**Tracked cleaning robot for solar panels**

**Who needs it and why**
- Cleaning crews and owners of roof and ground arrays wash framed panels by hand with poles. They want a radio-steered tracked robot that brushes and wets the glass while the operator stands in sight.

**Work**
- At least 0.9 m of glass cleaned per pass, at 15 m/min or more.
- Three hours on one charge at full load.
- Climbs wet glass at 15°.
- Crosses 30 mm gaps between panels, and frames or clamps standing 5 mm above the glass, with the brush still on the glass.
- No hard part bears on the glass.

**Safety**
- Stops itself at the array's edges.
- A stop control on the machine cuts all drives. Without power it stays put on the slope.

**Handling**
- Two people carry it: 36 kg at most.
- Travels in a van space 1,250 mm wide and 1,300 mm long.
- Worn brushes are changed on site with hand tools.

**Must mate with**
- Water from a 10 mm outside diameter tube at 3 bar. The trailing hose pulls up to 20 N from any side and must not get under the machine.

**Environment and abuse**
- Spray and full sun; outer parts reach 70 °C.
- One end of the brush may hit a frame with 100 N.

**Business**
- 100 a year.
- Factory cost aim: 3,500 euros.
- We are a small machine builder with machining, sheet metal, welding and assembly. Local suppliers cast, forge, mould plastics and rubber, extrude, print, coat and make circuit boards.

The designer's answer:

**What the glass and the slope ask**

I start with mass, because it sets grip, drive and battery. I budget 28 kg. Adding up the parts as drawn gives about 32 kg, still to be weighed, so I calculate with 32. On 15° the weight pulls back with 32 × 9.81 × sin 15° = 81 N. I estimate 65 N of drag from bristles and running gear, and the hose adds 20 N. That makes 166 N, or 83 N a side.

The tracks earn their cost on the glass. The brush carries about 57 N, so each of four wheels would press some 65 N on to a small patch. Two rubber tracks, each 80 mm wide with 372 mm on the glass, spread the same load to a mean of 4.3 kPa and bridge the gaps. I steer them by skidding.

**Where the brush motors go**

The brush is 130 mm across and comes as two halves of 490 mm. One long plastic core would grow about 6 mm between 20 and 70 °C; each half grows 3 mm, and a spring at the inner end gives 5.8 mm.

Motors in line with the brush would be simplest. Each is 148 mm long with its cap, so outside the 1,026 mm beam they make 1,322 mm, too wide for the van. I put them behind the brush, pointing inward, and drive each half by a toothed belt in a flat case at the end. Over the cases the robot is 1,104 mm wide.

The brushes normally turn against the tracks. Their drag, 118 mm below the head's pin and 154 mm ahead of it, then draws the head down: with a friction coefficient of 0.5 their press grows from 57 to 57 / (1 − 0.5 × 118 / 154) = 92 N. The bristles need 92 × 0.5 × 0.065 = 3.0 N m, or 1.5 N m a half. Each motor gives 1.7 N m, and 3.4 at its peak. On a 16-tooth AT5 pulley the peak is 3.4 / 0.0127 = 267 N of belt pull. Both pulleys run between bearings: a bridge between the belt's runs carries the outer one at the roller, and a sliding stay carries the motor's.

**Keeping the brush down over a clamp**

A head fixed to the hull would lift with it. When the first wheels climb 5 mm, the hull tips about the last wheels, 372 mm behind, and the brush axis, 678 mm from them, rises 5 × 678 / 372 = 9.1 mm. So the head swings on an 8 mm pin and floats on its bristles. From its working place it can sink another 10.6 mm before two height screws catch it.

A 100 N blow at one case is 52 N m about the nose. The two head arms, 75 mm apart, turn that into 690 N each, and half the blow itself makes it 740 N on one. This acts 8 mm from the bracket's wall, so the pin bends to about 740 × 8 / 50 = 118 MPa against 205 for the stainless steel. Four M6 bolts hold the bracket to the hull.

**Tracks and their drive**

The track runs at a radius of 37.25 mm on the sprocket, so 83 N needs 3.1 N m. A 24 V, 60 W gear motor gives 5 N m at 85 rpm, which is 20 m/min. At its 10 N m peak the pull is 268 N. A woven polyester carcass in the belt takes that with 0.2 % of stretch.

The sprocket sits on a hub with two bearings 30 mm apart. With about 300 N on it, 12.5 mm outside the outer bearing, they take 425 and 125 N. The motor's shaft is loose in the hub, so its gearbox sees only torque. The hub's bore is blind and a lip seal lies outside both bearings.

Five pairs of road wheels a side hang on arms between two plates. Arms two to four are sprung and rise 8 mm. The first wheel is a corner of the track: if it could rise, pull would fold it and slacken the loop. It stands on its stop and cushions nothing. The last is locked. The idler slides 4 mm each way to tension the track.

**A hull without tooling**

A moulded or cast hull needs large tools, and 100 a year at this cost won't pay for them. I fold the pan from 2 mm aluminium, weld it between 3 mm sides and close the top with a 1 mm stainless deck in sealant. Sheet brackets, frame plates and covers come off the same laser and brake. Bearing carriers are milled or turned in small lots.

Special tools go only where the count or the shape demands them. Road wheels, 2,000 a year, are moulded in glass-filled nylon over metal sleeves. The endless track with its lugs needs a rubber mould, and the beam a die, which gives it webs and screw ports in one length.

**Power, stopping and edges**

With all four motors at rated load the robot draws 15.6 A. A 50 Ah pack gives 50 / 15.6 = 3.2 hours and weighs 5.3 kg. It sits under a hatch with a foam gasket; four hand knobs hold the lid, and a fifth the battery. A capped socket on the tail charges it in place.

The stop button drops the drive relay and lets spring brakes close on both track motors. There are no encoders, since the operator steers by eye; that saves parts and wiring.

Eight ultrasonic sensors look down, two on each side of the machine. Only when both of a pair see a drop is travel that way barred. The closest pair stands 55 mm apart, so a 30 mm gap across the travel never takes both.

**Hose and cables**

A hose dragged from the tail would be run over at the first turn. A swivel on the lid carries a boom reaching 790 mm. The farthest corner of the brush head is about 740 mm from the swivel, so the hose drops outside the machine whichever way it points. With the boom's own weight, 20 N makes 17 N m at its root. A G1/4 thread there, with a relief 11 mm across and a 7 mm bore, would bear 17,000 / 109 = 156 MPa. The swivel's brass neck carries the same moment, and brass this thick can yield at 140 MPa. So every joint from boom to riser is G1/2: with 18 mm reliefs, 17,000 / 559 = 30 MPa. The spindle, 15 mm across at its bearings with a 6 mm bore, bears 17,000 / 323 = 53 MPa. The boom's tube, 16 by 1 mm, bears the most: 17,000 / 166 = 102 MPa against 205.

From the lid one 10 mm tube feeds three tees and four jointed hoses with fan nozzles. Motor and sensor cables leave through glands, with plugs where the head comes off.

**Assembly and service**

The hull is welded and coated first. Each track drive and each running gear is finished on the bench and bolted on from outside. The deck follows, then the head on its pin, the battery and the lid.

To change a brush, one unplugs its motor and undoes the cover and four screws, which stay captive under the belt. The case slides off with its belt still tensioned, and the brush follows.

**Check against the brief**

- Cleaned width: met, 1.0 m against 0.9. Speed: met, 20 m/min against 15.
- Three hours: met by calculation with a new pack, 3.2; one that has lost more than 6 % of its capacity falls short, so the pack needs more cells, and room for them has to be found.
- 15° slope: torque met straight uphill, 3.1 of 5 N m, or 3.4 with the brushes turning against the tracks; turning there takes more and is to be tested. Grip to be tested: with the brushes turning so, their greater press adds 92 × 0.5 − 28 = 18 N of drag and takes 35 N off the tracks, which needs a friction coefficient of (166 + 18) / (250 − 35) = 0.86 on wet glass. This is my largest doubt. On climbs a switch on the transmitter makes the brushes turn with the tracks, so that they pull. Acting 118 mm below the head's pin and 154 mm ahead of it, that pull eases their press to 57 / (1 + 0.5 × 118 / 154) = 41 N, still to be tested for cleaning, and is itself 21 N: (166 − 28 − 21) / (250 + 16) = 0.44.
- 30 mm gaps: met across the travel, missed along it. A gap running along the travel can lie under both sensors of any pair, the front one included, and read as an edge. Each pair must become three sensors, out of line and none nearer to the tracks than now, spaced wider than a gap along and across the travel, so that crossing gaps leave one over glass on a straight run; turns over a crossing are to be tested. The sensors' places, brackets and leads have to be worked out.
- 5 mm frames under both tracks: met, 9.1 of 10.6 mm. The unsprung first wheels will bump. Under one track: missed. A clamp there can also roll the hull, and a brush end can rise 5 × 500 / 380 = 6.6 mm, past the bristles' 5 mm press: the head needs a roll pivot. Its place, its stops and how it bears a 100 N blow have to be worked out.
- No hard part on the glass: met; rubber and nylon bristles only. The lowest hard parts beside them, the side and rear sensors' shrouds, hang 80 − 58 = 22 mm above it.
- Stopping at edges: to be tested square on. In reverse both sensors are over the edge with 143 mm left, 0.43 s at full speed. Backing on to an edge at 45°: missed. A track's corner, at 202 + 230 = 432, is over before the inner rear sensor, at 345, so the tail needs sensors behind each track too. A missed edge or a slip could drop 32 kg off a roof, and holding the robot then is missed: the hull needs an eye for a safety line, which must turn with the boom and let the line run out along it, clear of the tracks. The pull of a caught fall, and its way into the hull, have to be worked out.
- Stop control and holding on the slope: button, relay and brakes are provided; to be tested, as is the grip, which must reach (81 + 20) / 250 = 0.40 on wet glass.
- Mass: about 32 of 36 kg, met if weighing confirms it. Handles for two people aren't in the model yet.
- Van space: met, 1,104 by about 1,130 mm in 1,250 by 1,300, with the boom turned 40° from straight ahead.
- Brush change: met with hex keys; I supply spare brushes with their end plugs fitted.
- Water at 3 bar, and spray: ports fit; sealing to be tested. Hose pull: met by calculation for a steady pull from the boom to the swivel's spindle, with a margin of 2 at the boom's tube; the fatigue of the weld at that tube's root has to be worked out; the riser's stud and the lid below it are to be tested. Keeping the hose from under the machine: to be tested.
- 70 °C: met for the brush core. The guard's outermost screw holes are 0.1 mm short of its growth, and must be 6 mm across instead of 5.5. The battery's temperature in a closed hull is to be tested; I have its protection board set to stop driving and charging at the cells' limits. That would cut the three hours short, so the heat from sun and cells must be calculated first. The clear guard and coloured hoses still need grades that bear ultraviolet light.
- 100 N blow: met at the pin, 118 of 205 MPa; the arms, beam and nose sheet are to be tested.
- Cost: not costed; parts, tools and labour are to be added up against the 3,500 euros. Folded sheet, few special tools, bought drives and no encoders serve it.

The model that follows has no third or corner sensors, no roll pivot and no safety line yet. All three hold up its release.

design.py (build123d, millimetres) builds the pieces and their assembly, and ends with product, the parts list, where each made piece names the folder of its shop programs. Its other words: bodies: what moves as one, the first standing still; joins: how the copies of a body hold; joints: a tree, each at 0 in the pose drawn; stops: copies that meet at the end of a range; couples: gears, screws, belts and cables; rolls: how it runs on the floor; springs: their two ends; cables: drawn only; order: each copy with the way it comes from, and how far; show: about six seconds of the product at work; along: threaded on before the wire is fixed; bends: pressed aside as the other moves; yearly: how many are made in a year; spec: the ratings, loads, sizes and flows of such a product; drives: what moves each axis. Part 1 of 4:

FILE: design.py
"""Tracked solar panel washing robot. The brush leads at -x; the left side is -y."""
import math

from build123d import *


SIDES = (-1, 1)  # left, right
X, Y, Z = Vector(1, 0, 0), Vector(0, 1, 0), Vector(0, 0, 1)
UP, DOWN = (Align.CENTER, Align.CENTER, Align.MIN), (Align.CENTER, Align.CENTER, Align.MAX)

# Standard parts
CLEAR = {3: 3.4, 4: 4.5, 5: 5.5, 6: 6.6, 8: 8.4, 12: 12.5}  # clearance holes
PITCH = {3: 0.5, 4: 0.7, 5: 0.8, 6: 1, 8: 1.25, 12: 1.75}
CAP_HEAD = {4: (7, 4, 3), 5: (8.5, 5, 4)}  # ISO 4762: across, high, key
HEX_HEAD = {6: (10, 4), 8: (13, 5.3)}  # key, high
BUTTON_HEAD = {3: (5.7, 1.65, 2), 4: (7.6, 2.2, 2.5), 5: (9.5, 2.75, 3), 6: (10.5, 3.3, 4)}  # ISO 7380
LOCKNUT = {4: (7, 3.2, 5), 5: (8, 4.7, 6.2), 6: (10, 5.2, 7), 8: (13, 6.8, 9.2), 12: (18, 10.8, 14.4)}  # key, hexagon, high
CLINCH = {3: (4.2, 6.3, 1.5), 4: (5.4, 7.9, 2), 5: (6.4, 8.7, 2), 6: (8.7, 11, 4)}  # hole, body, high
BEARING = {608: (8, 22, 7, 12.5), 688: (8, 16, 5, 10.6), 6001: (12, 28, 8, 17.1), 6202: (15, 35, 11, 21.4), 6804: (20, 32, 7, 23.8)}  # bore, outside, wide, inner ring
GRIP = 0.01  # a shaft's seat for a bearing is so much over size, m5
FLANGE_688 = (18, 1.1)  # across, thick
SEAT = {size: outside - (0.02 if outside > 18 else 0.01) for size, (_, outside, _, _) in BEARING.items()}  # bores that grip a bearing, N7
SLIP = {size: outside + 0.02 for size, (_, outside, _, _) in BEARING.items()}  # bores that take a bearing by hand, H7
G14, G14_PITCH, G14_LONG = 13.16, 1.337, 9  # G1/4 pipe thread, ISO 228
G12, G12_PITCH, G12_LONG = 20.96, 1.814, 10  # G1/2, for the joints that carry the boom
SMA_D, SMA_PITCH, SMA_LONG = 6.35, 0.706, 11  # aerial sockets, 1/4-36
TUBE_D = 10  # push-in water tube

# Hull
HULL_HALF, SIDE_T, PAN_T, DECK_T = 126, 3, 2, 1
INSIDE_HALF = HULL_HALF - SIDE_T
EDGE_BREAK, THIN_BREAK = 0.3, 0.2  # on the cut edges of the hull sides and frame plates, and of the polished sheet
NOSE_X, TAIL_X, DECK_Z, FLOOR_Z = -293, 320, 187, 48
BROW = [(NOSE_X, 160), (-258, DECK_Z), (284, DECK_Z), (TAIL_X, 150)]
BELLY = [(NOSE_X, 78), (-258, FLOOR_Z), (250, FLOOR_Z), (TAIL_X, 110)]
FLOOR_TOP = FLOOR_Z + DECK_T + PAN_T
DECK_SCREWS_X, DECK_SCREW_Z, DECK_FLANGE = (-25, 80), 166, (470, 30)
DECK_SEAM, DECK_BED = 0.5, 1  # room for the hull's tolerance and coat at each side, and over the ledges and the tail, filled with sealant; the nose is the datum
DECK_RELIEF = (2, 3.5)  # at the ends of the side flanges
DECK_LIP = (3, 7)  # lead-in on the side and tail flanges: aside, down
PAN_TAIL_X, PAN_TOPS = TAIL_X - DECK_BED, (BROW[0][1] - 6, BROW[-1][1] - 6)
LEDGE_W, LEDGE_X, LEDGE_TONGUE = 15, DECK_FLANGE[0] / 2 + 1, 8  # the pan runs on under the deck's edges as far as its flanges, and a tongue of it past their reliefs
LEDGE_Z, LEDGE_NOTCH = DECK_Z - DECK_T - DECK_BED, DECK_LIP[0] + DECK_T + 2 * DECK_SEAM
LEDGE_SCREWS = [(264, s * 91) for s in SIDES]
TAIL_SCREW_Y, TAIL_SCREW_Z = 80, 130
LID_X, LID_LONG, LID_WIDE, LID_T = 3, 422, 232, 0.8
BAR_W, SIDE_BAR_W, BAR_H, GASKET_T, GASKET_GAP = 15, 10, 10, 6, 4
LID_Z = DECK_Z + BAR_H + GASKET_GAP
SIDE_BAR_SCREWS, END_BAR_SCREWS = (-190, 0, 190), (-55, 55)
SIDE_BAR_Y, END_BAR_X = (LID_WIDE - SIDE_BAR_W) / 2, (LID_LONG - BAR_W) / 2
KNOB_Y, KNOB_STUD, LID_SPACER_D = 80, 12, 8
LID_FRAME_T, LID_FRAME_DEEP, RISER_PLATE, RISER_PLATE_T = 2, (28, 22), 80, 4  # the frame's flanges are so deep at the sides and at the ends
UNDER_RISER = LID_Z - LID_FRAME_T - RISER_PLATE_T
GLAND_X, POWER_GLAND_Y, SENSOR_GLAND_Y = -233, 60, 0
PANEL_X, STOP_Y, GAUGE_Y, SWITCH_Y, AERIAL_Y = 248, -62, -12, 42, 92
AERIAL_SWING = {-1: 148, 1: 160}  # the whips lie folded forward

# Inside the hull
BATTERY_X, BATTERY = 107, (176, 180, 105)  # 70 cells 21700, as far back as it still lifts straight out of the hatch
TRAY_T, TRAY_FLANGE, STRAP_T, PAD_T = 2, 22, 4, 5
TRAY_TOP = FLOOR_TOP + TRAY_T + BATTERY[2] + 3.5
STRAP_SCREW_X, STRAP_W, TONGUE_W, TONGUE_LONG = -BATTERY[0] / 2 - 15, 40, 30, 9
LEAD_Y, LEAD_Z, CLIPS_X = INSIDE_HALF - 4, 138, (30, 205)  # the rear deck's leads run along the hull's sides, clear of the hatch
LEAD_PITCH, LOW_TIER = 4, -5.5  # the rear sensors' leads have lower clips of their own
SHELF_X, SHELF_LONG, SHELF_HALF, SHELF_RISE, SHELF_T = -105, 170, 90, 22, 2
SHELF_TOP = FLOOR_TOP + SHELF_RISE
SHELF_SCREWS = [(x, s * 104) for s in SIDES for x in (-60, 60)]
BOARD_X, BOARD, STANDOFF_H = -90, (130, 170, 1.6), 10
BOARD_Z = SHELF_TOP - SHELF_T + STANDOFF_H
BOARD_HOLES = [(x, y) for x in (-60, 60) for y in (-80, 0, 80)]
FUSE_PEG, SENSOR_COUNT = (55, -45), 8
RECEIVER_X, RECEIVER, RECEIVER_EARS = -174, (26, 46, 14), 29
PLUGS = {"battery": (55, -20), "charge": (18, -33), "left track": (-56, -60), "right track": (-56, -22), "brushes": (-56, 41), "left brake": (-56, -45.5), "right brake": (-56, -36.5),
         "switch": (57, 13), "stop": (57, 29), "gauge": (57, 44), "receiver": (57, 56), **{f"sensor {k + 1}": (45, 77 - 11 * k) for k in range(SENSOR_COUNT)}}  # on the board

# Running gear
TRACK_Y, TRACK_W, BELT_T, RIB_H, RIB_W, LINKS = 190, 80, 6, 5, (11, 8), 77
LUG_H, LUG_LONG, LUG_W, CORD = 7, (9.5, 4.5), (32, 28), 2.25  # at root and tip; the lugs have 1 each way between the wheels, and 1.5 between the sprocket's drums
CARCASS_W, CARCASS_T = 74, 0.8  # 1 % of stretch takes 1.5 kN, so the peak pull of 268 N gives 0.2 %
STOP_PIN_D = 1.5  # at two places a pin in each flange of the mould centres the carcass by its selvedge; the four holes are closed with rubber cement
SPROCKET, IDLER, END_R, TEETH = (-248, 114), (308, 114), 35, 13
WHEEL_R, WHEEL_PITCH = 29, 93
WHEEL_Z = RIB_H + BELT_T + WHEEL_R
WHEELS_X = [-170 + k * WHEEL_PITCH for k in range(5)]
WHEEL_IN, WHEEL_OUT, WHEEL_DISH = 17, 37, 2  # from the track's middle
FRAME_T, FRAME_GAP, ARM_T = 3, 22.4, 20
FRAME_HALF = FRAME_GAP / 2 + FRAME_T
ARM_AXLE, HORN, ARM_SWING, POST_D = (36, -24), 23, 12, 8  # from the arm's pivot
# The first wheel is a corner of the track. Weight and pull hold its arm against the top of its travel, where the track is tensioned, so that no pull
# can fold it or slacken the loop; its spring only swings it down after a track that has gone slack. The next three arms give upward; the last is locked
ARM_RANGES = [(-ARM_SWING, 0)] + [(0, ARM_SWING)] * 3
PIVOTS = [(x - ARM_AXLE[0], WHEEL_Z - ARM_AXLE[1]) for x in WHEELS_X]
HORNS = [(x, z + HORN) for x, z in PIVOTS]
ANCHORS = [(x - 3, 118) for x in WHEELS_X[:4]]
FRAME_BOLTS = [(x + 30, 98) for x in WHEELS_X[:4]] + [(248, 87)]
STAYS = [(x + 37, 84) for x in WHEELS_X[2:4]] + [(230, 82)]
RETURNS, RETURN_D, RETURN_W = ANCHORS[1::2], 36, 14  # two rollers catch the upper run if it sags 6, with its lugs 8 above the frame plates' ears
SLEEVE_D, SPIGOT_D = 9.95, 8.4
# The tension screw is set until the upper run sags 2 under its own weight, three quarters of a turn past taut: 150 N a strand, and 300 N on the sprocket at the peak pull
CARRIER_BOLTS, CARRIER_TAIL, TAKE_UP = (-66, -48), -76, 4  # from the idler
BLOCK_X, BLOCK, BLOCK_BOLT = 212, (12, 32), 10
SLEEVE_BORE, AXLE_BORE, ARM_BORE, WHEEL_LIP, SPACER_THREAD, SPACER_WAIST = 6.5, 8.2, 12, 18, 14, (14, 5)
AXLE_SLEEVE_D, HUB_IN, HUB_OUT = 12, 13.5, WHEEL_OUT - WHEEL_DISH - 0.2  # a wheel's hub ends short of its metal sleeve
# A spring holds its wheel down with 21 N, and 30 N at the end of its 8 mm; of 129 N a side, that leaves 47 on the first wheel and 19 on the last
SPRING_WIRE, SPRING_D, SPRING_COILS, SPRING_FREE, SPRING_Y = 1.8, 12, 15, 49, TRACK_Y + 22
SPRING_LONG = math.dist(HORNS[0], ANCHORS[0]) + POST_D + 2 * SPRING_WIRE

# Track drive; lengths run outward from the hull's side
TRACK_MIDDLE = TRACK_Y - HULL_HALF
DRIVE_FACE, DRIVE_D, DRIVE_PILOT, DRIVE_PCD, DRIVE_SHAFT, DRIVE_END = 10, 52, 32, 45, 12, 35
HOUSING_PILOT, HOUSING_FLANGE, HOUSING_PCD, HOUSING_STEP, HOUSING_NOSE = 57, 5, 74, 18, 37  # the nose reaches into the sprocket
HOUSING_LAND, HOUSING_GASKET_T, HOUSING_GASKET_GAP = 62, 1, 0.8  # the land seats on the hull and so sets the gasket's squeeze
HUB_SEATS = (18, 48)  # two bearings, 30 apart and 12.5 from the track's middle, take 125 and 425 N of its 300; each bears 2.3 kN
HUB_SHOULDER = HUB_SEATS[1] + BEARING[6804][2]
HUB_D, HUB_SEAL_W = 24, 7  # shaft seal DIN 3760, outboard of both bearings
HOUSING_END = HUB_SHOULDER + HUB_SEAL_W
HUB_START, HUB_FLANGE, HUB_FACE, HUB_END, HUB_RIM = 14, HOUSING_END + 1, HOUSING_END + 8, 86, 48
HUB_BORE, HUB_FLOOR = DRIVE_SHAFT + 0.1, DRIVE_END + 6  # blind, so no water passes, and loose on the shaft, so the gearbox takes only torque
HUB_HOLLOW, HUB_WEB, RUN_OUT_D, RUN_OUT, HUB_GROOVE = 16, 4, 16.5, (DRIVE_END + 1, DRIVE_END + 4), (19, 1.3)  # the groove is DIN 471
KEY_W, KEY_LONG, KEYWAY_TO = 4, 16, DRIVE_SHAFT / 2 + 1.8  # DIN 6885
STAR_W, DRUM_GAP, DRUM_NECK, DRUM_LEAD = 29, LUG_W[0] + 3, 53, 1.5  # the drums' lead-ins catch a lug that comes 5 off the middle
STAR_END, SPROCKET_START, SPROCKET_FACE, SPROCKET_PCD = TRACK_MIDDLE + STAR_W / 2, TRACK_MIDDLE - WHEEL_OUT, 100, 38
DOWEL_D, DOWEL_WALL, WASHER_SEAT, DRUM_RECESS = 8, 1.2, (10.5, 2), 17  # the sprocket's screws clamp steel sleeves, so the acetal bears none of their force
DOWEL_PROUD = 0.3  # above the drum's seats, so the washers land on the sleeves even where these are sawn short
DOWEL_LONG = SPROCKET_FACE - WASHER_SEAT[1] - HUB_FACE + DOWEL_PROUD
GAP_SHAPE = [(30.4, 0, 3.4), (END_R + 3, 0, 6.6)]  # a tooth gap lies round these two circles

# Brush head: u runs up the drive case from the roller's axis, v square to it
ROLLER, HEAD_SLOPE = (-476, 65), 39
HEAD = Pos(ROLLER[0], 0, ROLLER[1]) * Rot(0, -HEAD_SLOPE, 0)
BRUSH_D, CORE_D, CORE_BORE, BRUSH_LONG, BRUSH_Y, SPLAYED, TUFT_D, TUFTS = 130, 50, 40, 490, 10, 14, (4.5, 9), 24
END_TUFTS = [(4, 10.5), (11, 4)]  # from the core's end, and lean; the tips pass the hanger at 0.5, and spread across its width on the glass
RING_PITCH, RING_GAP = 8, 2  # rings of tufts
PLUG_LONG, PLUG_RIM, PIN_IN, PIN_D, STUB_D, STUB_IN, ROLLER_LIP = 34, 2, 27, 4, 16, 22, 23
DOG_IN, DOG_LONG, DOG_SLOT = 5, 30, 4.4  # the drive stub's cross pin lies in an open slot of the plug
IDLE_IN, IDLE_COLLAR, IDLE_PILOT = 6, 1.5, 10  # the idle bearing lies so far inside the core
THRUST_WIRE, THRUST_D, THRUST_COILS, THRUST_FREE = 1.2, 16, 3, 20  # keeps the brush on its dog with 15 N, and gives 5.8; at 70 C the core has grown 3
BEAM_U, BEAM_W, BEAM_H, BEAM_HALF = 88.5, 25, 40, 513
BEAM_FRONT, BEAM_REAR, BEAM_TOP = BEAM_U - BEAM_W / 2, BEAM_U + BEAM_W / 2, BEAM_H / 2
WEB_V = 9  # the beam's two webs carry its screw ports, and the bolts that cross it
PORTS = [(BEAM_U + a * 8, b * WEB_V) for a in SIDES for b in SIDES]
CASE_U, CASE_HALF, CASE_W, COVER_T, COVER_SCREWS = (-22, 153), 24, 39, 0.8, (47, 79)
PLATE_T, PLATE_THIN, PLATE_STEP = 10, 6, 105
PORT_SEAT_D, PORT_FLOOR = 10, 2.5  # the beam's screws lie so deep that they back out under the belt, and stay captive there
KEEPERS = [(0, s * 17.5) for s in SIDES]  # screws whose washers hold the roller's bearing in
MOTOR_U, MOTOR_PCD, MOTOR_SLIDE, MOTOR_BOSS, BOSS_ROOM = 130, 32, 2, (25, 2.5), (27, 2.8)
MOTOR_TURN = 20  # so a key passes the belt to each of the motor's screws
GEAR_LONG, CAN_LONG, CAP_LONG = 45, 55, 48
AT5, PULLEY_TEETH, BELT_W, BELT_AT = 5, 16, 16, 21  # 8 teeth in mesh bear 400 N; the peak pull is 267, and the belt is set to 135 N a strand
BELT_Y, PULLEY_HALF = BEAM_HALF + BELT_AT, BELT_W / 2 + 2
# Both pulleys run between bearings. Of the belt's 270 N the outer ones take 150 at the roller and 175 at the motor; each bears 500
BRIDGE_U, BRIDGE_W, BRIDGE_STEP, BRIDGE_DOWELS, BRIDGE_SCREWS = (17, 66), 14, 27, (22, 49), (38, 60)  # between the belt's runs
BRIDGE_SLOT = (1, 7)  # the first dowel locates the bridge; the second only clocks it, in a slot: room along it, deep
EYE_D, EYE_Z, EYE_T, STAY_W, STAY_SEAT = 22, 33, 4.5, 7, (8, 2)  # a key passes the stay to the beam's and the motor's screws
BRIDGE_TOP = EYE_Z + EYE_T
HANGER_T, HANGER_HALF, HANGER_BOLT_Y = 3, 17, 16
GUARD_R, GUARD_T, GUARD_BEND, GUARD_FLAT, GUARD_END = 83, 2, 6.5, 4, 153
GUARD_TOP, CLAMP_U, CLAMP_SCREW, CLAMP_THREAD = BEAM_TOP + GUARD_T, 92.5, 7, 7.5
TABS_Y, TEE_Y, FEED_TEE = (-410, -135, 135, 410), 288, (128, -54)
BRACKET_T, BRACKET_U, BRACKET_RISE, TEE_R, TEE_ARM, TEE_EAR, TEE_WEB = 2, 100.5, 11, 9.8, 25, 16, 10
CLAMP_HOLES = [*TABS_Y, *(y + s * CLAMP_SCREW for y in (-TEE_Y, TEE_Y, 0, FEED_TEE[1]) for s in SIDES)]
HINGE, HINGE_PIN, HEAD_LIFT, PIN_LONG, CLIP_AT = (-322, 118), 8, 20, 105, 101.5
MOUNT_HALF, MOUNT_DEEP, MOUNT_T, MOUNT_Z, MOUNT_BEVELS = 50, 40, 5, (84, 150), (25, -15)  # channel 100 x 40 x 5
MOUNT_BOLTS = [(s * 24, z) for s in SIDES for z in (104, 138)]
MOUNT_FACE = NOSE_X - MOUNT_T
HEAD_ARM_T, HEAD_ARM_THREAD, TAIL_HALF, HEIGHT_SCREW_Z = 12, 12, 7, 92
# The head's weight, 57 N at the roller, presses the bristles in about 5 mm, 2 degrees below where they first touch. It can sink 10.6 mm more before its height screws meet the bracket,
# so the brush keeps at least this press while the first wheels cross a frame or clamp 5.8 high
HEAD_DROP = 6
HEIGHT_TIP = HINGE[0] + (MOUNT_FACE - HINGE[0] - (HINGE[1] - HEIGHT_SCREW_Z + 2.4) * math.sin(math.radians(HEAD_DROP))) / math.cos(math.radians(HEAD_DROP))
HEAD_ARM_Y = MOUNT_HALF - MOUNT_T - 1.5 - HEAD_ARM_T / 2

# Edge sensors, M18 x 1
SENSOR_D, SHROUD_D, SHROUD_LONG, SHROUD_NECK, STRIP_W, STRIP_T = 18, 42, 58, 11, 26, 3
STRAP_TURN, STRAP_RUN, STRAP_SLOPE, FRONT_SENSORS = 96, 26, 8, (24, 120)
SIDE_SENSOR_Y, SIDE_SENSOR_Z = 290, 80
REAR_SENSORS = (345, 400)  # both are past an edge while the last wheels are still 143 from it
REAR_SCREWS, REAR_PORT = (16, 36), (48, 45)  # up the pan's rear slope; the gland and the breather lie to either side

# Water
RISER_X, RISER_SCREW, FOOT_H, RISER_ARM = -28, 25, 5, 24
RISER_Z = LID_Z + LID_T + FOOT_H + RISER_ARM
SWIVEL_Z, SWIVEL_D, SWIVEL_H, CROWN_D, CROWN_H, PORT_H, PORT_FACE = 274, 50, 42, 42, 41, 27, 16.5
SWIVEL_SEAT, SEAL_AT = 3.5, 30
STUD_D, STUD_LONG, STUD_RELIEF = 12, 24, (9.4, 4)  # under the riser's foot; its relief: across, long
FOOT_D, ROOT_D, CROWN_FLATS = 27, 25, (34, 0, CROWN_H)  # spanner flats: across, from, long
FOOT_FLATS, SPINDLE_FLATS, BODY_FLATS, ROOT_FLATS = (24, 0, FOOT_H), (22, 5, 9), (46, SWIVEL_H - 10, 10), (22, 5, 8)
NECK_H = SWIVEL_Z + SWIVEL_SEAT - RISER_Z - RISER_ARM
BOOM_D, BOOM_WALL, BOOM_LONG, BOOM_END, BOOM_TURN = 16, 1, 725, 15, 150
HOSE_START, BEAD_D, BEAD_PITCH, BALL_R, HOSE_BORE, STEM_KEY = 60, 16, 14, 5.5, 6, 19
# Each jointed hose as it is set: its tee, the way it leaves, and the points that it runs through
HOSES = [(-TEE_Y, -1, [(-455, -398, 180), (-522, -392, 208), (-562, -364, 176), (-574, -357, 142)]),
         (-TEE_Y, 1, [(-458, -168, 178), (-522, -116, 210), (-564, -116, 178), (-576, -122, 140)]),
         (TEE_Y, -1, [(-458, 186, 165), (-530, 172, 187), (-574, 170, 156), (-582, 172, 110)]),
         (TEE_Y, 1, [(-462, 394, 171), (-532, 408, 186), (-574, 420, 148), (-584, 426, 106)])]
NOZZLE_WAYS = [(-0.22, -0.05, -1), (-0.2, -0.08, -1), (0.05, 0.12, -1), (-0.05, 0.12, -1)]


# ---------------------------------------------------------------- sketches and places

def polar(radius, degrees, centre=(0, 0)):
    return centre[0] + radius * math.cos(math.radians(degrees)), centre[1] + radius * math.sin(math.radians(degrees))


def aim(point, way, x_way=None):
    """A place at point whose z axis runs along way."""
    return Location(Plane(point, x_dir=x_way, z_dir=way))


def out(point, y, side):
    """A place at (x, z), y from the middle on that side, whose z axis points outward."""
    return aim((point[0], side * y, point[1]), Y * side, X)


def spot(place, x=0, y=0, z=0):
    return (place * Pos(x, y, z)).position


def from_hinge(u, v):
    """A point of the head, measured from its hinge."""
    p = spot(HEAD, u, 0, v)
    return p.X - HINGE[0], p.Z - HINGE[1]


def outline(corners, plane=Plane.XZ):
    """A closed outline through corners (a, b), or (a, b, radius) where they are rounded."""
    with BuildSketch(plane) as sketch:
        Polygon(*[c[:2] for c in corners], align=None)
        for c in corners:
            if len(c) > 2:
                fillet(sketch.vertices().sort_by_distance((c[0], c[1], 0))[0], c[2])
    return sketch.sketch


def half_section(*steps):
    """Half the section of a turned piece, through steps (diameter, z) or (diameter, z, chamfer)."""
    corners = []
    for k, step in enumerate(steps):
        here = Vector(step[0] / 2, step[1])
        if len(step) > 2:
            corners += [here + (Vector(n[0] / 2, n[1]) - here).normalized() * step[2] for n in (steps[k - 1], steps[(k + 1) % len(steps)])]
        else:
            corners.append(here)
    return outline([(c.X, c.Y) for c in corners])


def shifted(points, by):
    """The polyline that runs so far to the left of this one."""
    ways = [(Vector(*b) - Vector(*a)).normalized() for a, b in zip(points, points[1:])]
    lefts = [Vector(-w.Y, w.X) for w in (ways[0], *ways, ways[-1])]
    return [tuple(Vector(*p) + (a + b) * (by / (1 + a.dot(b))))[:2] for p, a, b in zip(points, lefts, lefts[1:])]


def folded(points, t, plane=Plane.XZ):
    """The section of folded sheet whose metal lies left of points (right, if t is negative); inner radius = thickness."""
    near, far = list(points), shifted(points, t)
    for k, (a, b, c) in enumerate(zip(points, points[1:], points[2:]), 1):
        inward = ((b[0] - a[0]) * (c[1] - b[1]) - (b[1] - a[1]) * (c[0] - b[0])) * t > 0
        near[k], far[k] = (*near[k], abs(t) * (1 + inward)), (*far[k], abs(t) * (2 - inward))
    return outline(near + far[::-1], plane)


def rolled(start, heading, t, steps):
    """The section of sheet that lies right of a path of lengths and bends (degrees to the left, radius), and the path's end."""
    with BuildSketch(Plane.XZ) as sketch:
        with BuildLine():
            at = start
            Line(at, polar(t, heading - 90, at))
            for step in steps:
                if isinstance(step, tuple):
                    turn, radius = step
                    side = math.copysign(1, turn)
                    centre = polar(radius, heading + 90 * side, at)
                    for r in (radius, radius + side * t):
                        ThreePointArc(*[polar(r, heading - 90 * side + turn * f, centre) for f in (0, 0.5, 1)])
                    heading += turn
                    at = polar(radius, heading - 90 * side, centre)
                else:
                    for p in (at, polar(t, heading - 90, at)):
                        Line(p, polar(step, heading, p))
                    at = polar(step, heading, at)
            Line(at, polar(t, heading - 90, at))
        make_face()
    return sketch.sketch, at


def wraps(circles):
    """For a band round circles (x, z, radius), listed anticlockwise: the angles at which it meets and leaves each."""
    leaves = [math.degrees(math.atan2(b[1] - a[1], b[0] - a[0]) - math.acos((a[2] - b[2]) / math.dist(a[:2], b[:2]))) for a, b in zip(circles, circles[1:] + circles[:1])]
    return [(meets, meets + (leave - meets) % 360) for meets, leave in zip(leaves[-1:] + leaves, leaves)]


def band(circles, grow=0):
    """The area inside a band round those circles."""
    angles = wraps(circles)
    with BuildSketch(Plane.XZ) as sketch:
        with BuildLine():
            for c, (a, b), n in zip(circles, angles, circles[1:] + circles[:1]):
                ThreePointArc(*[polar(c[2] + grow, t, c) for t in (a, (a + b) / 2, b)])
                Line(polar(c[2] + grow, b, c), polar(n[2] + grow, b, n))
        make_face()
    return sketch.sketch


def links(circles, count):
    """Even places round a band, the first where it meets the first circle; each has x along the band and y inward."""
    runs = []
    for c, (a, b), n in zip(circles, wraps(circles), circles[1:] + circles[:1]):
        runs += [(math.radians(b - a) * c[2], c, a, True), (math.dist(polar(c[2], b, c), polar(n[2], b, n)), c, b, False)]
    places = []
    for k in range(count):
        s = k * sum(r[0] for r in runs) / count
        for long, c, angle, curved in runs:
            if s < long:
                angle += math.degrees(s / c[2]) * curved
                places.append(Pos(*polar(0 if curved else s, angle + 90, polar(c[2], angle, c))) * Rot(0, 0, angle + 90))
                break
            s -= long
    return places


# ---------------------------------------------------------------- hull

HOUSING_SCREWS = [polar(HOUSING_PCD / 2, a, SPROCKET) for a in (45, 135, 225, 315)]
COAMING_SCREWS = [(LID_X + x, s * SIDE_BAR_Y) for s in SIDES for x in SIDE_BAR_SCREWS] + [(LID_X + s * END_BAR_X, y) for s in SIDES for y in END_BAR_SCREWS]
KNOBS = [(LID_X + a * END_BAR_X, b * KNOB_Y) for a in SIDES for b in SIDES]
RISER_SCREWS = [(RISER_X + a * RISER_SCREW, b * RISER_SCREW) for a in SIDES for b in SIDES]
TAIL_SLOPE = [Vector(x, 0, z) for x, z in BROW[2:]]
CHARGE_WAY = (TAIL_SLOPE[1] - TAIL_SLOPE[0]).cross(Y).normalized()
CHARGE = aim((TAIL_SLOPE[0] + TAIL_SLOPE[1]) / 2 + Y * SWITCH_Y, CHARGE_WAY, Y)  # the charge socket
DECK_HEM = TAIL_SCREW_Z - 10
DECK_LINE = [(NOSE_X, BELLY[0][1] + 6), *BROW, (TAIL_X, DECK_HEM)]
BED_LINE = shifted(DECK_LINE, -DECK_BED)
BED_START = (NOSE_X, BROW[0][1] - DECK_BED * math.dist(*BROW[:2]) / (BROW[1][0] - NOSE_X))
PAN_LINE = shifted([(LEDGE_TONGUE - LEDGE_X, DECK_Z - DECK_BED), BED_LINE[2], BED_START, *BELLY[:-1], (PAN_TAIL_X, BELLY[-1][1]), BED_LINE[4], BED_LINE[3],
                    (LEDGE_X - LEDGE_TONGUE, DECK_Z - DECK_BED)], DECK_T)
STERN_FOOT, STERN_TOP = [Vector(x, 0, z) for x, z in PAN_LINE[5:7]]
STERN_WAY = (STERN_TOP - STERN_FOOT).normalized()
STERN_OUT = Y.cross(STERN_WAY)
STERN = aim(STERN_FOOT, STERN_OUT, STERN_WAY)  # the pan's rear slope: x runs up it, and z out of the hull
REAR_GLAND, BREATHER = [STERN * Pos(REAR_PORT[0], s * REAR_PORT[1]) for s in SIDES]
REAR_HOLES = [STERN * Pos(x, 0) for x in REAR_SCREWS]


def make_hull_side():
    with BuildPart() as side:
        extrude(outline([(*p, 3) for p in BROW + BELLY[::-1]]), SIDE_T / 2, both=True)
        with BuildSketch(Plane.XZ):
            for places, d in (([SPROCKET], HOUSING_PILOT + 0.3), (HOUSING_SCREWS, CLINCH[5][0]), (FRAME_BOLTS, CLEAR[6]), ([(x, DECK_SCREW_Z) for x in DECK_SCREWS_X], CLEAR[4])):
                with Locations(*places):
                    Circle(d / 2)
        extrude(amount=SIDE_T, both=True, mode=Mode.SUBTRACT)
    return side.part


def make_hull_pan():
    edge = INSIDE_HALF - LEDGE_W
    with BuildPart() as pan:
        extrude(folded(PAN_LINE, PAN_T), INSIDE_HALF, both=True)
        for end, top in zip((Align.MAX, Align.MIN), PAN_TOPS):  # above its end walls only the ledges stay
            with Locations((0, 0, top)):
                Box(TAIL_X, 2 * edge, DECK_Z, align=(end, Align.CENTER, Align.MIN), mode=Mode.SUBTRACT)
        with Locations(*[(0, s * INSIDE_HALF, LEDGE_Z) for s in SIDES]):  # room for the deck's flanges and their lips
            Box(2 * LEDGE_X, 2 * LEDGE_NOTCH, 2 * PAN_T, mode=Mode.SUBTRACT)
        with BuildSketch(Plane.XY.offset(LEDGE_Z)):  # lugs for the rear deck's screws
            for x, y in LEDGE_SCREWS:
                SlotCenterPoint((x, (y + math.copysign(edge, y)) / 2), (x, y), 18)
            with Locations(*LEDGE_SCREWS):
                Circle(CLINCH[4][0] / 2, mode=Mode.SUBTRACT)
        extrude(amount=-PAN_T)
        for places, d in ((REAR_HOLES, CLINCH[4][0]), ([REAR_GLAND], 16.3), ([BREATHER], 12.3)):
            with Locations(*places):
                Cylinder(d / 2, 10, mode=Mode.SUBTRACT)
        with Locations(*[aim((NOSE_X, y, z), X) for y, z in MOUNT_BOLTS]):
            Cylinder(CLINCH[6][0] / 2, 10, mode=Mode.SUBTRACT)
        with Locations(*[aim((PAN_TAIL_X, s * TAIL_SCREW_Y, TAIL_SCREW_Z), X) for s in SIDES]):
            Cylinder(CLINCH[4][0] / 2, 10, mode=Mode.SUBTRACT)
        with Locations(*[(SHELF_X + x, y, FLOOR_Z) for x, y in SHELF_SCREWS]):
            Cylinder(CLEAR[4] / 2, 10, mode=Mode.SUBTRACT)
    return pan.part


TRAY_END = BATTERY[0] / 2 + 0.5 + TRAY_T


def make_battery_tray():  # the strap's tongue hooks into its rear wall
    side, high = BATTERY[1] / 2 + 3 + TRAY_T, TRAY_TOP - FLOOR_TOP - TRAY_T
    with BuildPart() as tray:
        wall = TRAY_END + TRAY_T
        extrude(folded([(-wall - TRAY_FLANGE, high), (-wall, high), (-wall, 0), (wall, 0), (wall, high + 13)], TRAY_T), 40, both=True)
        extrude(folded([(-side, 22), (-side, 0), (side, 0), (side, 22)], TRAY_T, Plane.YZ), 50, both=True)
        with BuildSketch(Plane.YZ):  # windows in the end walls
            with Locations((0, high / 2)):
                RectangleRounded(40, high - 40, 10)
        extrude(amount=wall + TRAY_T, both=True, mode=Mode.SUBTRACT)
        with BuildSketch():  # window in the floor
            RectangleRounded(70, 110, 15)
        extrude(amount=TRAY_T, mode=Mode.SUBTRACT)
        with Locations((STRAP_SCREW_X, 0, high)):
            Cylinder(CLINCH[5][0] / 2, 10, mode=Mode.SUBTRACT)
        with Locations((wall, 0, high + TRAY_T + STRAP_T)):
            Box(10, TONGUE_W + 1, STRAP_T + 1, align=DOWN, mode=Mode.SUBTRACT)
    return tray.part


def make_battery_strap():
    half = [(STRAP_SCREW_X - 10, STRAP_W / 2, 5), (TRAY_END - 1, STRAP_W / 2, 3), (TRAY_END - 1, TONGUE_W / 2, 1), (TRAY_END - 1 + TONGUE_LONG, TONGUE_W / 2, 4)]
    with BuildPart() as strap:
        extrude(outline(half + [(x, -y, r) for x, y, r in half[::-1]], Plane.XY), STRAP_T, dir=Z)
        with Locations((STRAP_SCREW_X, 0, STRAP_T)):
            Hole(CLEAR[5] / 2)
    return strap.part


def make_battery_pad():
    with BuildPart() as pad:
        with BuildSketch():
            RectangleRounded(120, STRAP_W, 5)
        extrude(amount=-PAD_T)
    return pad.part


def make_electronics_shelf():
    foot, top = SHELF_HALF + 24, SHELF_RISE - SHELF_T
    with BuildPart() as shelf:
        extrude(folded([(-foot, 0), (-SHELF_HALF, 0), (-SHELF_HALF, top), (SHELF_HALF, top), (SHELF_HALF, 0), (foot, 0)], SHELF_T, Plane.YZ), SHELF_LONG / 2, both=True)
        with BuildSketch():
            with Locations(*SHELF_SCREWS):
                Circle(CLINCH[4][0] / 2)
            with Locations(*[(BOARD_X - SHELF_X + x, y) for x, y in BOARD_HOLES], *[(RECEIVER_X - SHELF_X, s * RECEIVER_EARS) for s in SIDES]):
                Circle(CLINCH[3][0] / 2)
            with Locations((BOARD_X - SHELF_X, 0)):  # window under the board
                RectangleRounded(BOARD[0] - 30, BOARD[1] - 20, 10)
        extrude(amount=SHELF_RISE, mode=Mode.SUBTRACT)
    return shelf.part


def make_control_board():
    with BuildPart() as board:
        with BuildSketch():
            Rectangle(*BOARD[:2])
            with Locations(*BOARD_HOLES):
                Circle(1.6, mode=Mode.SUBTRACT)
            with Locations(FUSE_PEG):
                Circle(1.2, mode=Mode.SUBTRACT)
        extrude(amount=BOARD[2])
    return board.part


def make_deck():
    (long, deep), (aside, down), half = DECK_FLANGE, DECK_LIP, INSIDE_HALF - DECK_SEAM
    flange = [(half, DECK_Z), (half, DECK_Z - deep), (half - aside, DECK_Z - deep - down)]
    with BuildPart() as deck:
        extrude(folded([*DECK_LINE, (TAIL_X + aside, DECK_HEM - down)], -DECK_T), half, both=True)
        with Locations(*[(0, s * half, DECK_Z) for s in SIDES]):  # bend reliefs
            Box(long + 2 * DECK_RELIEF[0], 2 * DECK_RELIEF[1], 10, mode=Mode.SUBTRACT)
        extrude(folded([(-y, z) for y, z in flange[::-1]] + flange, -DECK_T, Plane.YZ), long / 2, both=True)
        with BuildSketch(Plane.XY.offset(DECK_Z)):
            with Locations((LID_X, 0)):
                RectangleRounded(LID_LONG - 2 * BAR_W, LID_WIDE - 2 * SIDE_BAR_W, 4)
            for places, d in ((COAMING_SCREWS + LEDGE_SCREWS, CLEAR[4]), ([(GLAND_X, SENSOR_GLAND_Y)], 20.3), ([(GLAND_X, POWER_GLAND_Y), (PANEL_X, STOP_Y), (PANEL_X, SWITCH_Y)], 16.3),
                              ([(PANEL_X, s * AERIAL_Y) for s in SIDES], 6.5), ([(PANEL_X, GAUGE_Y + s * 18) for s in SIDES], CLEAR[3]), ([(PANEL_X, GAUGE_Y)], 10)):
                with Locations(*places):
                    Circle(d / 2)
        extrude(amount=-DECK_T, mode=Mode.SUBTRACT)
        with Locations(*[aim((x, 0, DECK_SCREW_Z), Y) for x in DECK_SCREWS_X]):
            Cylinder(CLINCH[4][0] / 2, 2 * HULL_HALF, mode=Mode.SUBTRACT)
        with Locations(*[aim((NOSE_X, y, z), X) for y, z in MOUNT_BOLTS]):
            Cylinder(CLEAR[6] / 2, 10, mode=Mode.SUBTRACT)
        with Locations(*[aim((TAIL_X, s * TAIL_SCREW_Y, TAIL_SCREW_Z), X) for s in SIDES]):
            Cylinder(CLEAR[4] / 2, 10, mode=Mode.SUBTRACT)
        with Locations(CHARGE):
            Cylinder(16.2 / 2, 10, mode=Mode.SUBTRACT)
    return deck.part


def make_deck_sealant():  # one unbroken seal: beside the deck's flanges, in beds on the four ledges and across the tail; 0.2 of unequal growth shears a bed by 20 %
    (long, deep), deck, pan = DECK_FLANGE, make_deck(), make_hull_pan()
    layer = outline([DECK_LINE[0], *[(*p, 2 * DECK_T) for p in BROW], DECK_LINE[-1], *shifted(DECK_LINE, -DECK_T - DECK_BED - PAN_T / 4)[::-1]])
    with BuildPart() as seal:
        extrude(layer, INSIDE_HALF, both=True)
        Box(3 * TAIL_X, 2 * (INSIDE_HALF - LEDGE_W), 3 * DECK_Z, mode=Mode.SUBTRACT)
        Box(2 * (LEDGE_X - LEDGE_TONGUE), 2 * (INSIDE_HALF - DECK_SEAM), 3 * DECK_Z, mode=Mode.SUBTRACT)
        with Locations(*[(0, s * (INSIDE_HALF - DECK_SEAM / 2), DECK_Z) for s in SIDES]):
            Box(long, DECK_SEAM, deep - DECK_T, align=DOWN)
        with Locations((TAIL_X - DECK_T - DECK_BED / 2, 0, PAN_TOPS[1])):  # above the tail's shims
            Box(DECK_BED, 2 * INSIDE_HALF, 5, align=DOWN)
        with Locations(*[aim((x, 0, DECK_SCREW_Z), Y) for x in DECK_SCREWS_X]):
            Cylinder(2, 2 * HULL_HALF, mode=Mode.SUBTRACT)
        add([deck, pan], mode=Mode.SUBTRACT)
    return seal.part


def make_tail_shim():  # picked to suit the seam, and pushed up into it round a tail screw
    with BuildPart() as shim:
        with BuildSketch(Plane.YZ):
            with Locations((0, -4)):
                RectangleRounded(20, 25, 2)
            SlotCenterPoint((0, 10), (0, 0), 5, mode=Mode.SUBTRACT)
        extrude(amount=TAIL_X - PAN_TAIL_X)
    return shim.part


def coaming_bar(long, wide, screws, knobs=()):
    with BuildPart() as bar:
        Box(long, wide, BAR_H, align=UP)
        with Locations(*[(x, 0, BAR_H) for x in screws]):
            Hole(2)
        for x in knobs:
            with Locations((x, 0, BAR_H)):
                Hole(2.5)
    return bar.part


def make_side_coaming():
    return coaming_bar(LID_LONG, SIDE_BAR_W, SIDE_BAR_SCREWS)


def make_end_coaming():
    return coaming_bar(LID_WIDE - 2 * SIDE_BAR_W, BAR_W, END_BAR_SCREWS, (-KNOB_Y, KNOB_Y))


def make_lid_gasket():  # soft closed-cell EPDM foam, ASTM D1056 2A0
    with BuildPart() as gasket:
        with BuildSketch():
            with Locations((LID_X, 0)):
                RectangleRounded(LID_LONG, LID_WIDE, 2)
                RectangleRounded(LID_LONG - 2 * BAR_W, LID_WIDE - 2 * SIDE_BAR_W, 2, mode=Mode.SUBTRACT)
            with Locations(*KNOBS):
                Circle(LID_SPACER_D / 2, mode=Mode.SUBTRACT)
        extrude(amount=GASKET_T)
    return gasket.part


def riser_holes():
    with BuildSketch() as holes:
        with Locations(*RISER_SCREWS):
            Circle(CLEAR[4] / 2)
        with Locations((RISER_X, 0)):
            Circle(CLEAR[STUD_D] / 2)
    return holes.sketch


def make_lid():
    with BuildPart() as lid:
        with BuildSketch():
            with Locations((LID_X, 0)):
                RectangleRounded(LID_LONG, LID_WIDE, 3)
            with Locations(*KNOBS):
                Circle(CLEAR[5] / 2, mode=Mode.SUBTRACT)
            add(riser_holes(), mode=Mode.SUBTRACT)
        extrude(amount=LID_T)
    return lid.part


def make_lid_frame():  # keeps the lid flat on its gasket, and takes the boom's moment to the knobs
    long, wide, inset = LID_LONG / 2 - BAR_W - 2, LID_WIDE / 2 - BAR_W - 2, 2 * LID_FRAME_T + 0.3
    at_sides, at_ends = LID_FRAME_DEEP
    with BuildPart() as frame:
        extrude(folded([(-wide, -at_sides), (-wide, 0), (wide, 0), (wide, -at_sides)], -LID_FRAME_T, Plane.YZ.offset(LID_X)), long - inset, both=True)
        extrude(folded([(LID_X - long, -at_ends), (LID_X - long, 0), (LID_X + long, 0), (LID_X + long, -at_ends)], -LID_FRAME_T), wide - inset, both=True)
        with BuildSketch():
            for start, end in ((LID_X - long + 20, RISER_X - RISER_PLATE), (RISER_X + RISER_PLATE, LID_X + long - 20)):  # windows
                with Locations(((start + end) / 2, 0)):
                    RectangleRounded(end - start, 2 * wide - 44, 15)
            add(riser_holes())
        extrude(amount=-LID_FRAME_T, mode=Mode.SUBTRACT)
    return frame.part


def make_riser_plate():  # backs the riser
    with BuildPart() as plate:
        with BuildSketch():
            with Locations((RISER_X, 0)):
                RectangleRounded(RISER_PLATE, RISER_PLATE, 12)
            add(riser_holes(), mode=Mode.SUBTRACT)
        extrude(amount=RISER_PLATE_T)
    return plate.part


# ---------------------------------------------------------------- track drive

SPROCKET_SCREWS = [polar(SPROCKET_PCD / 2, a) for a in (90, 210, 330)]
DRIVE_SCREWS, DRIVER_ROOM = [polar(DRIVE_PCD / 2, a) for a in (30, 150, 270)], 8  # screws and driver reach the gearbox through notches in the hub's flange
DOWEL_HOLE = DOWEL_D + 0.1


def make_drive_housing():  # the inner seat is the gearbox's pilot too
    seat, rim, land = SLIP[6804], HOUSING_PCD + 10, (HUB_SEATS[0] + BEARING[6804][2], HUB_SEATS[1])
    with BuildPart() as housing:
        revolve(half_section((DRIVE_D + 0.4, -2.5, 0.5), (HOUSING_PILOT, -2.5, 0.5), (HOUSING_PILOT, 0), (HOUSING_LAND, 0), (HOUSING_LAND, HOUSING_GASKET_GAP),
                             (rim, HOUSING_GASKET_GAP, 0.5), (rim, HOUSING_FLANGE, 0.5), (58, HOUSING_FLANGE), (58, HOUSING_STEP, 0.5), (HOUSING_NOSE, HOUSING_STEP),
                             (HOUSING_NOSE, HOUSING_END, 0.5), (seat, HOUSING_END, 0.6), (seat, land[1]), (29, land[1]), (29, land[0]), (seat, land[0]), (seat, DRIVE_FACE, 0.5),
                             (DRIVE_D + 0.4, DRIVE_FACE)), Axis.Z)
        with Locations((0, 0, HOUSING_STEP)):
            with PolarLocations(HOUSING_PCD / 2, 4, 45):
                Hole(CLEAR[5] / 2)
            with Locations(*DRIVE_SCREWS):
                Hole(CLEAR[4] / 2)
    return housing.part


def make_housing_gasket():
    with BuildPart() as gasket:
        with BuildSketch():
            Circle(HOUSING_PCD / 2 + 5)
            Circle(HOUSING_LAND / 2 + 0.25, mode=Mode.SUBTRACT)
            with PolarLocations(HOUSING_PCD / 2, 4, 45):
                Circle(CLEAR[5] / 2, mode=Mode.SUBTRACT)
        extrude(amount=HOUSING_GASKET_T)
    return gasket.part


def make_sprocket_hub():
    inner, (groove, groove_w), (near, far) = HUB_SEATS[0], HUB_GROOVE, RUN_OUT
    seat, rim, pilot = BEARING[6804][0] + GRIP, HUB_RIM - 0.05, HUB_D - 0.05
    with BuildPart() as hub:
        revolve(half_section((HUB_BORE, HUB_START, 0.4), (seat, HUB_START, 0.6), (seat, inner - groove_w), (groove, inner - groove_w), (groove, inner), (seat, inner),
                             (seat, HUB_SHOULDER), (HUB_D, HUB_SHOULDER, 0.8), (HUB_D, HUB_FLANGE), (rim, HUB_FLANGE, 0.5), (rim, HUB_FACE, 0.5), (pilot, HUB_FACE),
                             (pilot, HUB_END, 0.5), (HUB_HOLLOW, HUB_END), (HUB_HOLLOW, HUB_FLOOR + HUB_WEB), (0, HUB_FLOOR + HUB_WEB),
                             (0, HUB_FLOOR), (HUB_BORE, HUB_FLOOR), (HUB_BORE, far), (RUN_OUT_D, far), (RUN_OUT_D, near), (HUB_BORE, near)), Axis.Z)  # the keyway runs out into this groove
        Box(KEYWAY_TO, KEY_W, near, align=(Align.MIN, Align.CENTER, Align.MIN), mode=Mode.SUBTRACT)
        for places, d in ((SPROCKET_SCREWS, 5), (DRIVE_SCREWS, DRIVER_ROOM)):
            with Locations((0, 0, HUB_FACE)), Locations(*places):
                Hole(d / 2)
    return hub.part


def make_sprocket_drum():  # carries the track outside its lugs
    flank = TRACK_MIDDLE + DRUM_GAP / 2
    with BuildPart() as drum:
        revolve(half_section((HUB_D, STAR_END, 0.5), (DRUM_NECK, STAR_END), (DRUM_NECK, flank), (2 * END_R, flank, DRUM_LEAD), (2 * END_R, SPROCKET_FACE, 1), (0, SPROCKET_FACE),
                             (0, STAR_END + DRUM_RECESS), (HUB_D, STAR_END + DRUM_RECESS)), Axis.Z)
        with Locations((0, 0, SPROCKET_FACE)), Locations(*SPROCKET_SCREWS):
            CounterBoreHole(DOWEL_HOLE / 2, WASHER_SEAT[0] / 2, WASHER_SEAT[1])
    return drum.part


TRACK_LINE = [(*SPROCKET, END_R + CORD), (WHEELS_X[0], WHEEL_Z, WHEEL_R + CORD), (WHEELS_X[-1], WHEEL_Z, WHEEL_R + CORD), (*IDLER, END_R + CORD)]

def tooth_gaps():
    """One gap lies on +y."""
    with BuildSketch() as gaps:
        with PolarLocations(0, TEETH, 90):
            add(Plane.XZ.location.inverse() * band(GAP_SHAPE))
    return gaps.sketch


def make_sprocket():  # a cup over the housing's nose, seated on the hub's rim: the inner drum and the teeth
    flank, star = TRACK_MIDDLE - DRUM_GAP / 2, STAR_END - STAR_W
    with BuildPart() as sprocket:
        revolve(half_section((HUB_RIM + 12, SPROCKET_START), (2 * END_R, SPROCKET_START, 1), (2 * END_R, flank, DRUM_LEAD), (DRUM_NECK, flank), (DRUM_NECK, star), (2 * END_R, star),
                             (2 * END_R, STAR_END), (HUB_D, STAR_END), (HUB_D, HUB_FACE, 0.5), (HUB_RIM, HUB_FACE), (HUB_RIM, flank - 6)), Axis.Z)
        extrude(Pos(0, 0, star) * tooth_gaps(), STAR_W, dir=Z, mode=Mode.SUBTRACT)
        with Locations((0, 0, STAR_END)), Locations(*SPROCKET_SCREWS):
            Hole(DOWEL_HOLE / 2)
    return sprocket.part


def make_sprocket_sleeve():  # 4 N m on each screw holds the three on the hub against 34 N m; they drive the acetal as dowels
    with BuildPart() as tube:
        with BuildSketch():
            Circle(DOWEL_D / 2)
            Circle(DOWEL_D / 2 - DOWEL_WALL, mode=Mode.SUBTRACT)
        extrude(amount=DOWEL_LONG)
    return tube.part


def make_track_carcass():  # lies on the pitch line, under 1.85 of rubber inside, 3.35 outside and 3 at its edges
    with BuildPart() as carcass:
        extrude(band(TRACK_LINE, CARCASS_T / 2), CARCASS_W / 2, both=True)
        extrude(band(TRACK_LINE, -CARCASS_T / 2), CARCASS_W / 2, both=True, mode=Mode.SUBTRACT)
    return carcass.part


def track_lug():  # drives and guides; its ends taper, so that it finds its way between wheels and drums
    foot, tip = CORD - 1, CORD + LUG_H
    half = [(foot, LUG_W[0] / 2), (CORD, LUG_W[0] / 2), (tip, LUG_W[1] / 2)]
    with BuildPart() as lug:
        extrude(outline([(-LUG_LONG[0] / 2, foot), (LUG_LONG[0] / 2, foot), (LUG_LONG[1] / 2, tip), (-LUG_LONG[1] / 2, tip)], Plane.XY), LUG_W[0], both=True)
        extrude(outline(half + [(y, -z) for y, z in half[::-1]], Plane.YZ), LUG_LONG[0], both=True, mode=Mode.INTERSECT)
    return lug.part


def make_track():
    places, face, lug, carcass = links(TRACK_LINE, LINKS), CORD - BELT_T, track_lug(), make_track_carcass()
    with BuildPart() as track:
        extrude(band(TRACK_LINE, -face), TRACK_W / 2, both=True)
        extrude(band(TRACK_LINE, -CORD), TRACK_W / 2, both=True, mode=Mode.SUBTRACT)
        with BuildSketch(Plane.XZ):  # tread ribs
            with Locations(*places):
                Polygon((-RIB_W[0] / 2, face + 1), (-RIB_W[1] / 2, face - RIB_H), (RIB_W[1] / 2, face - RIB_H), (RIB_W[0] / 2, face + 1), align=None)
        extrude(amount=TRACK_W / 2, both=True)
        with Locations(*[Plane.XZ.location * place for place in places]):
            add(lug)
        add(carcass, mode=Mode.SUBTRACT)
        with Locations(*[out((x, SPROCKET[1] + END_R + CORD), TRACK_W / 2, s) for s in SIDES for x in (WHEELS_X[0], WHEELS_X[-1])]):
            Hole(STOP_PIN_D / 2, (TRACK_W - CARCASS_W) / 2)
    return track.part


# ---------------------------------------------------------------- running gear

BLOCK_BOLTS = [(BLOCK_X, IDLER[1] + s * BLOCK_BOLT) for s in SIDES]


def make_frame_plate():
    corners = [(PIVOTS[0][0] - 12, 96, 25)]  # the nose clears the sprocket's teeth
    for x, z in PIVOTS:  # a lobe at each pivot, an arch over each wheel
        corners += [(x - 20, 78, 10)] * (x > PIVOTS[0][0]) + [(x - 11, z - 11, 8), (x + 10, z - 11, 8), (x + 22, 78, 12)]
    corners[-1] = (corners[-1][0], 74, 12)
    corners += [(250, 72, 10), (IDLER[0] - 35, 102, 8), (IDLER[0] - 35, 133, 6), (BLOCK_X - 7, 133, 5)]
    corners += [(BLOCK_X - 7, 103, 4), (BLOCK_X - 30, 103, 8)]  # a spanner reaches the tension screw through this notch
    for x, z in ANCHORS[::-1]:  # an ear for each spring
        corners += [(x + 18, z - 6, 8), (x + 7, z + 10, 7), (x - 7, z + 10, 7)] + [(x - 18, z - 6, 8)] * (x > ANCHORS[0][0])
    slot, play = POST_D + 0.4, math.degrees(0.2 / HORN)
    with BuildPart() as plate:
        extrude(outline(corners), FRAME_T / 2, both=True)
        with BuildSketch(Plane.XZ):
            for places, d in ((PIVOTS + STAYS + BLOCK_BOLTS, CLEAR[6]), (FRAME_BOLTS, SPIGOT_D + 0.3), (ANCHORS, 6.2), (HORNS[4:], slot)):
                with Locations(*places):
                    Circle(d / 2)
            for pivot, (low, high) in zip(PIVOTS, ARM_RANGES):  # these slots end the arms' travel
                SlotArc(Edge.make_three_point_arc(*[polar(HORN, 90 + a, pivot) for a in (low + play, (low + high) / 2, high - play)]), slot)
            with Locations(*[(IDLER[0] + x, IDLER[1]) for x in CARRIER_BOLTS]):
                SlotCenterToCenter(2 * TAKE_UP, CLEAR[6])
            with Locations(*[(x + 3, 95) for x in WHEELS_X[:4]]):
                SlotOverall(24, 12)
        extrude(amount=FRAME_T, both=True, mode=Mode.SUBTRACT)
    return plate.part


def twin_seat(bearing, wide, gap, lip):
    """The room for two bearings that lie gap apart in a piece so wide, with lead-ins; its axis is z."""
    d = SEAT[bearing]
    half = [(lip, gap / 2), (d, gap / 2), (d, wide / 2 - 0.5), (d + 1, wide / 2), (0, wide / 2)]
    with BuildPart() as room:
        revolve(half_section(*half, *[(a, -z) for a, z in half[::-1]]), Axis.Z)
    return room.part


AXLE_GAP = ARM_T - 2 * BEARING[608][2]
ARM_SHAPE = [(0, 0, 10), (*ARM_AXLE, 15), (0, HORN, POST_D)]
ARM_HOLES = [(19, -5, 18), (8, 11, 8)]  # for lightness: x, z, across


def make_swing_arm():
    with BuildPart() as arm:
        extrude(band(ARM_SHAPE), ARM_T / 2, both=True)
        with Locations(out(ARM_AXLE, 0, 1)):
            add(twin_seat(608, ARM_T, AXLE_GAP, WHEEL_LIP), mode=Mode.SUBTRACT)
        with BuildSketch(Plane.XZ):
            Circle(ARM_BORE / 2)
            with Locations((0, HORN)):
                Circle(3)
            for x, z, d in ARM_HOLES:
                with Locations((x, z)):
                    Circle(d / 2)
        extrude(amount=ARM_T, both=True, mode=Mode.SUBTRACT)
    return arm.part


def make_idler_carrier():
    with BuildPart() as carrier:
        extrude(outline([(CARRIER_TAIL, -10, 2), (-30, -10, 20), (-15, -15, 20), (15, -15, 14), (15, 15, 14), (-15, 15, 20), (-30, 10, 20), (CARRIER_TAIL, 10, 2)]), FRAME_GAP / 2, both=True)
        with Locations(out((0, 0), 0, 1)):
            add(twin_seat(608, FRAME_GAP, AXLE_GAP, WHEEL_LIP), mode=Mode.SUBTRACT)
        with Locations(*[out((x, 0), FRAME_GAP / 2, 1) for x in CARRIER_BOLTS]):
            Hole(CLEAR[6] / 2)
    return carrier.part


def make_tension_block():
    with BuildPart() as block:
        Box(BLOCK[0], FRAME_GAP, BLOCK[1])
        with Locations(*[out((0, s * BLOCK_BOLT), FRAME_GAP / 2, 1) for s in SIDES]):
            Hole(CLEAR[6] / 2)
        with Locations(aim((BLOCK[0] / 2, 0, 0), X)):
            Hole(3)
    return block.part


def sleeve(bore, outside, long, edge=0.3):
    with BuildPart() as tube:
        revolve(half_section((bore, 0), (outside, 0, edge), (outside, long, edge), (bore, long)), Axis.Z)
    return tube.part


def make_frame_sleeve():
    return sleeve(SLEEVE_BORE, SLEEVE_D, FRAME_GAP)


def make_frame_spacer():  # its spigots stand in both plates, so it stays in line until its bolt comes
    half = [(14, FRAME_GAP / 2, 0.3), (SPIGOT_D, FRAME_GAP / 2), (SPIGOT_D, FRAME_HALF - 0.5, 0.4), (SLEEVE_BORE, FRAME_HALF - 0.5)]
    with BuildPart() as spacer:
        revolve(half_section(*half, *[(d, -z, *edge) for d, z, *edge in half[::-1]]), Axis.Z)
    return spacer.part


def make_return_axle():  # tapped through: the anchor post screws into one end
    return sleeve(6, SLEEVE_D, FRAME_GAP)


RETURN_BORE = 10.2


def make_return_roller():
    half = [(RETURN_D, RETURN_W / 2, 1), (16, RETURN_W / 2), (16, FRAME_GAP / 2 - 0.4, 0.5), (RETURN_BORE, FRAME_GAP / 2 - 0.4)]
    with BuildPart() as roller:
        revolve(half_section(*half, *[(d, -z, *edge) for d, z, *edge in half[::-1]]), Axis.Z)
    return roller.part


def make_hull_spacer():  # tapped blind at both ends: it stays on the hull, and the running gear comes off from outside
    long, (waist, foot) = TRACK_Y - FRAME_HALF - HULL_HALF, SPACER_WAIST
    with BuildPart() as spacer:
        revolve(half_section((6, 0), (19, 0, 0.5), (19, foot), (waist, foot), (waist, long - foot), (19, long - foot), (19, long, 0.5), (6, long), (6, long - SPACER_THREAD),
                             (0, long - SPACER_THREAD), (0, SPACER_THREAD), (6, SPACER_THREAD)), Axis.Z)
    return spacer.part


def make_bearing_spacer():  # its collar keeps it within 0.3 of the axis until the bolt comes
    collar = WHEEL_LIP - 0.6
    with BuildPart() as spacer:
        revolve(half_section((AXLE_BORE, 0), (12, 0), (12, 1), (collar, 1, 0.3), (collar, AXLE_GAP - 1, 0.3), (12, AXLE_GAP - 1), (12, AXLE_GAP), (AXLE_BORE, AXLE_GAP)), Axis.Z)
    return spacer.part


def make_wheel_sleeve():  # takes the axle's 12 N m, 125 MPa, from the washer to the bearing's inner ring, past the wheel's plastic
    d, nose, end = AXLE_SLEEVE_D, ARM_T / 2, WHEEL_OUT - WHEEL_DISH
    with BuildPart() as tube:
        revolve(half_section((AXLE_BORE, nose), (d, nose), (d, HUB_IN - 1.5), (16, HUB_IN - 1.5, 0.3), (16, HUB_IN), (d, HUB_IN, 0.5), (d, end, 0.2), (AXLE_BORE, end)), Axis.Z)
    return tube.part


def make_road_wheel():
    """Moulded over its sleeve; z runs outward from the track's middle."""
    bore, wall = AXLE_SLEEVE_D / 2, 4
    with BuildPart() as wheel:
        revolve(outline([(bore, HUB_IN + 0.5), (bore + 0.5, HUB_IN), (bore + 3, HUB_IN), (bore + 3.3, HUB_OUT - wall, 2), (WHEEL_R - wall - 0.3, HUB_OUT - wall, 2),
                         (WHEEL_R - wall + 0.1, WHEEL_IN), (WHEEL_R, WHEEL_IN), (WHEEL_R - 0.2, WHEEL_OUT, 2), (WHEEL_R - 4, WHEEL_OUT), (WHEEL_R - 5.5, HUB_OUT, 2), (bore, HUB_OUT)]), Axis.Z)
    return wheel.part


def make_idler_wheel():
    grip = AXLE_SLEEVE_D - 0.08  # its sleeve is pressed in
    with BuildPart() as wheel:
        revolve(half_section((grip, HUB_IN, 0.7), (18, HUB_IN), (24, WHEEL_IN), (2 * END_R, WHEEL_IN, 1), (2 * END_R, WHEEL_OUT, 1), (2 * END_R - 10, WHEEL_OUT),
                             (2 * END_R - 14, HUB_OUT), (grip, HUB_OUT)), Axis.Z)
    return wheel.part


def coil(outside, wire, long):
    with BuildPart() as spring:
        Cylinder(outside / 2, long, align=UP)
        Cylinder(outside / 2 - wire, long, align=UP, mode=Mode.SUBTRACT)
    return spring.part


def make_suspension_spring():
    return coil(SPRING_D, SPRING_WIRE, SPRING_LONG)
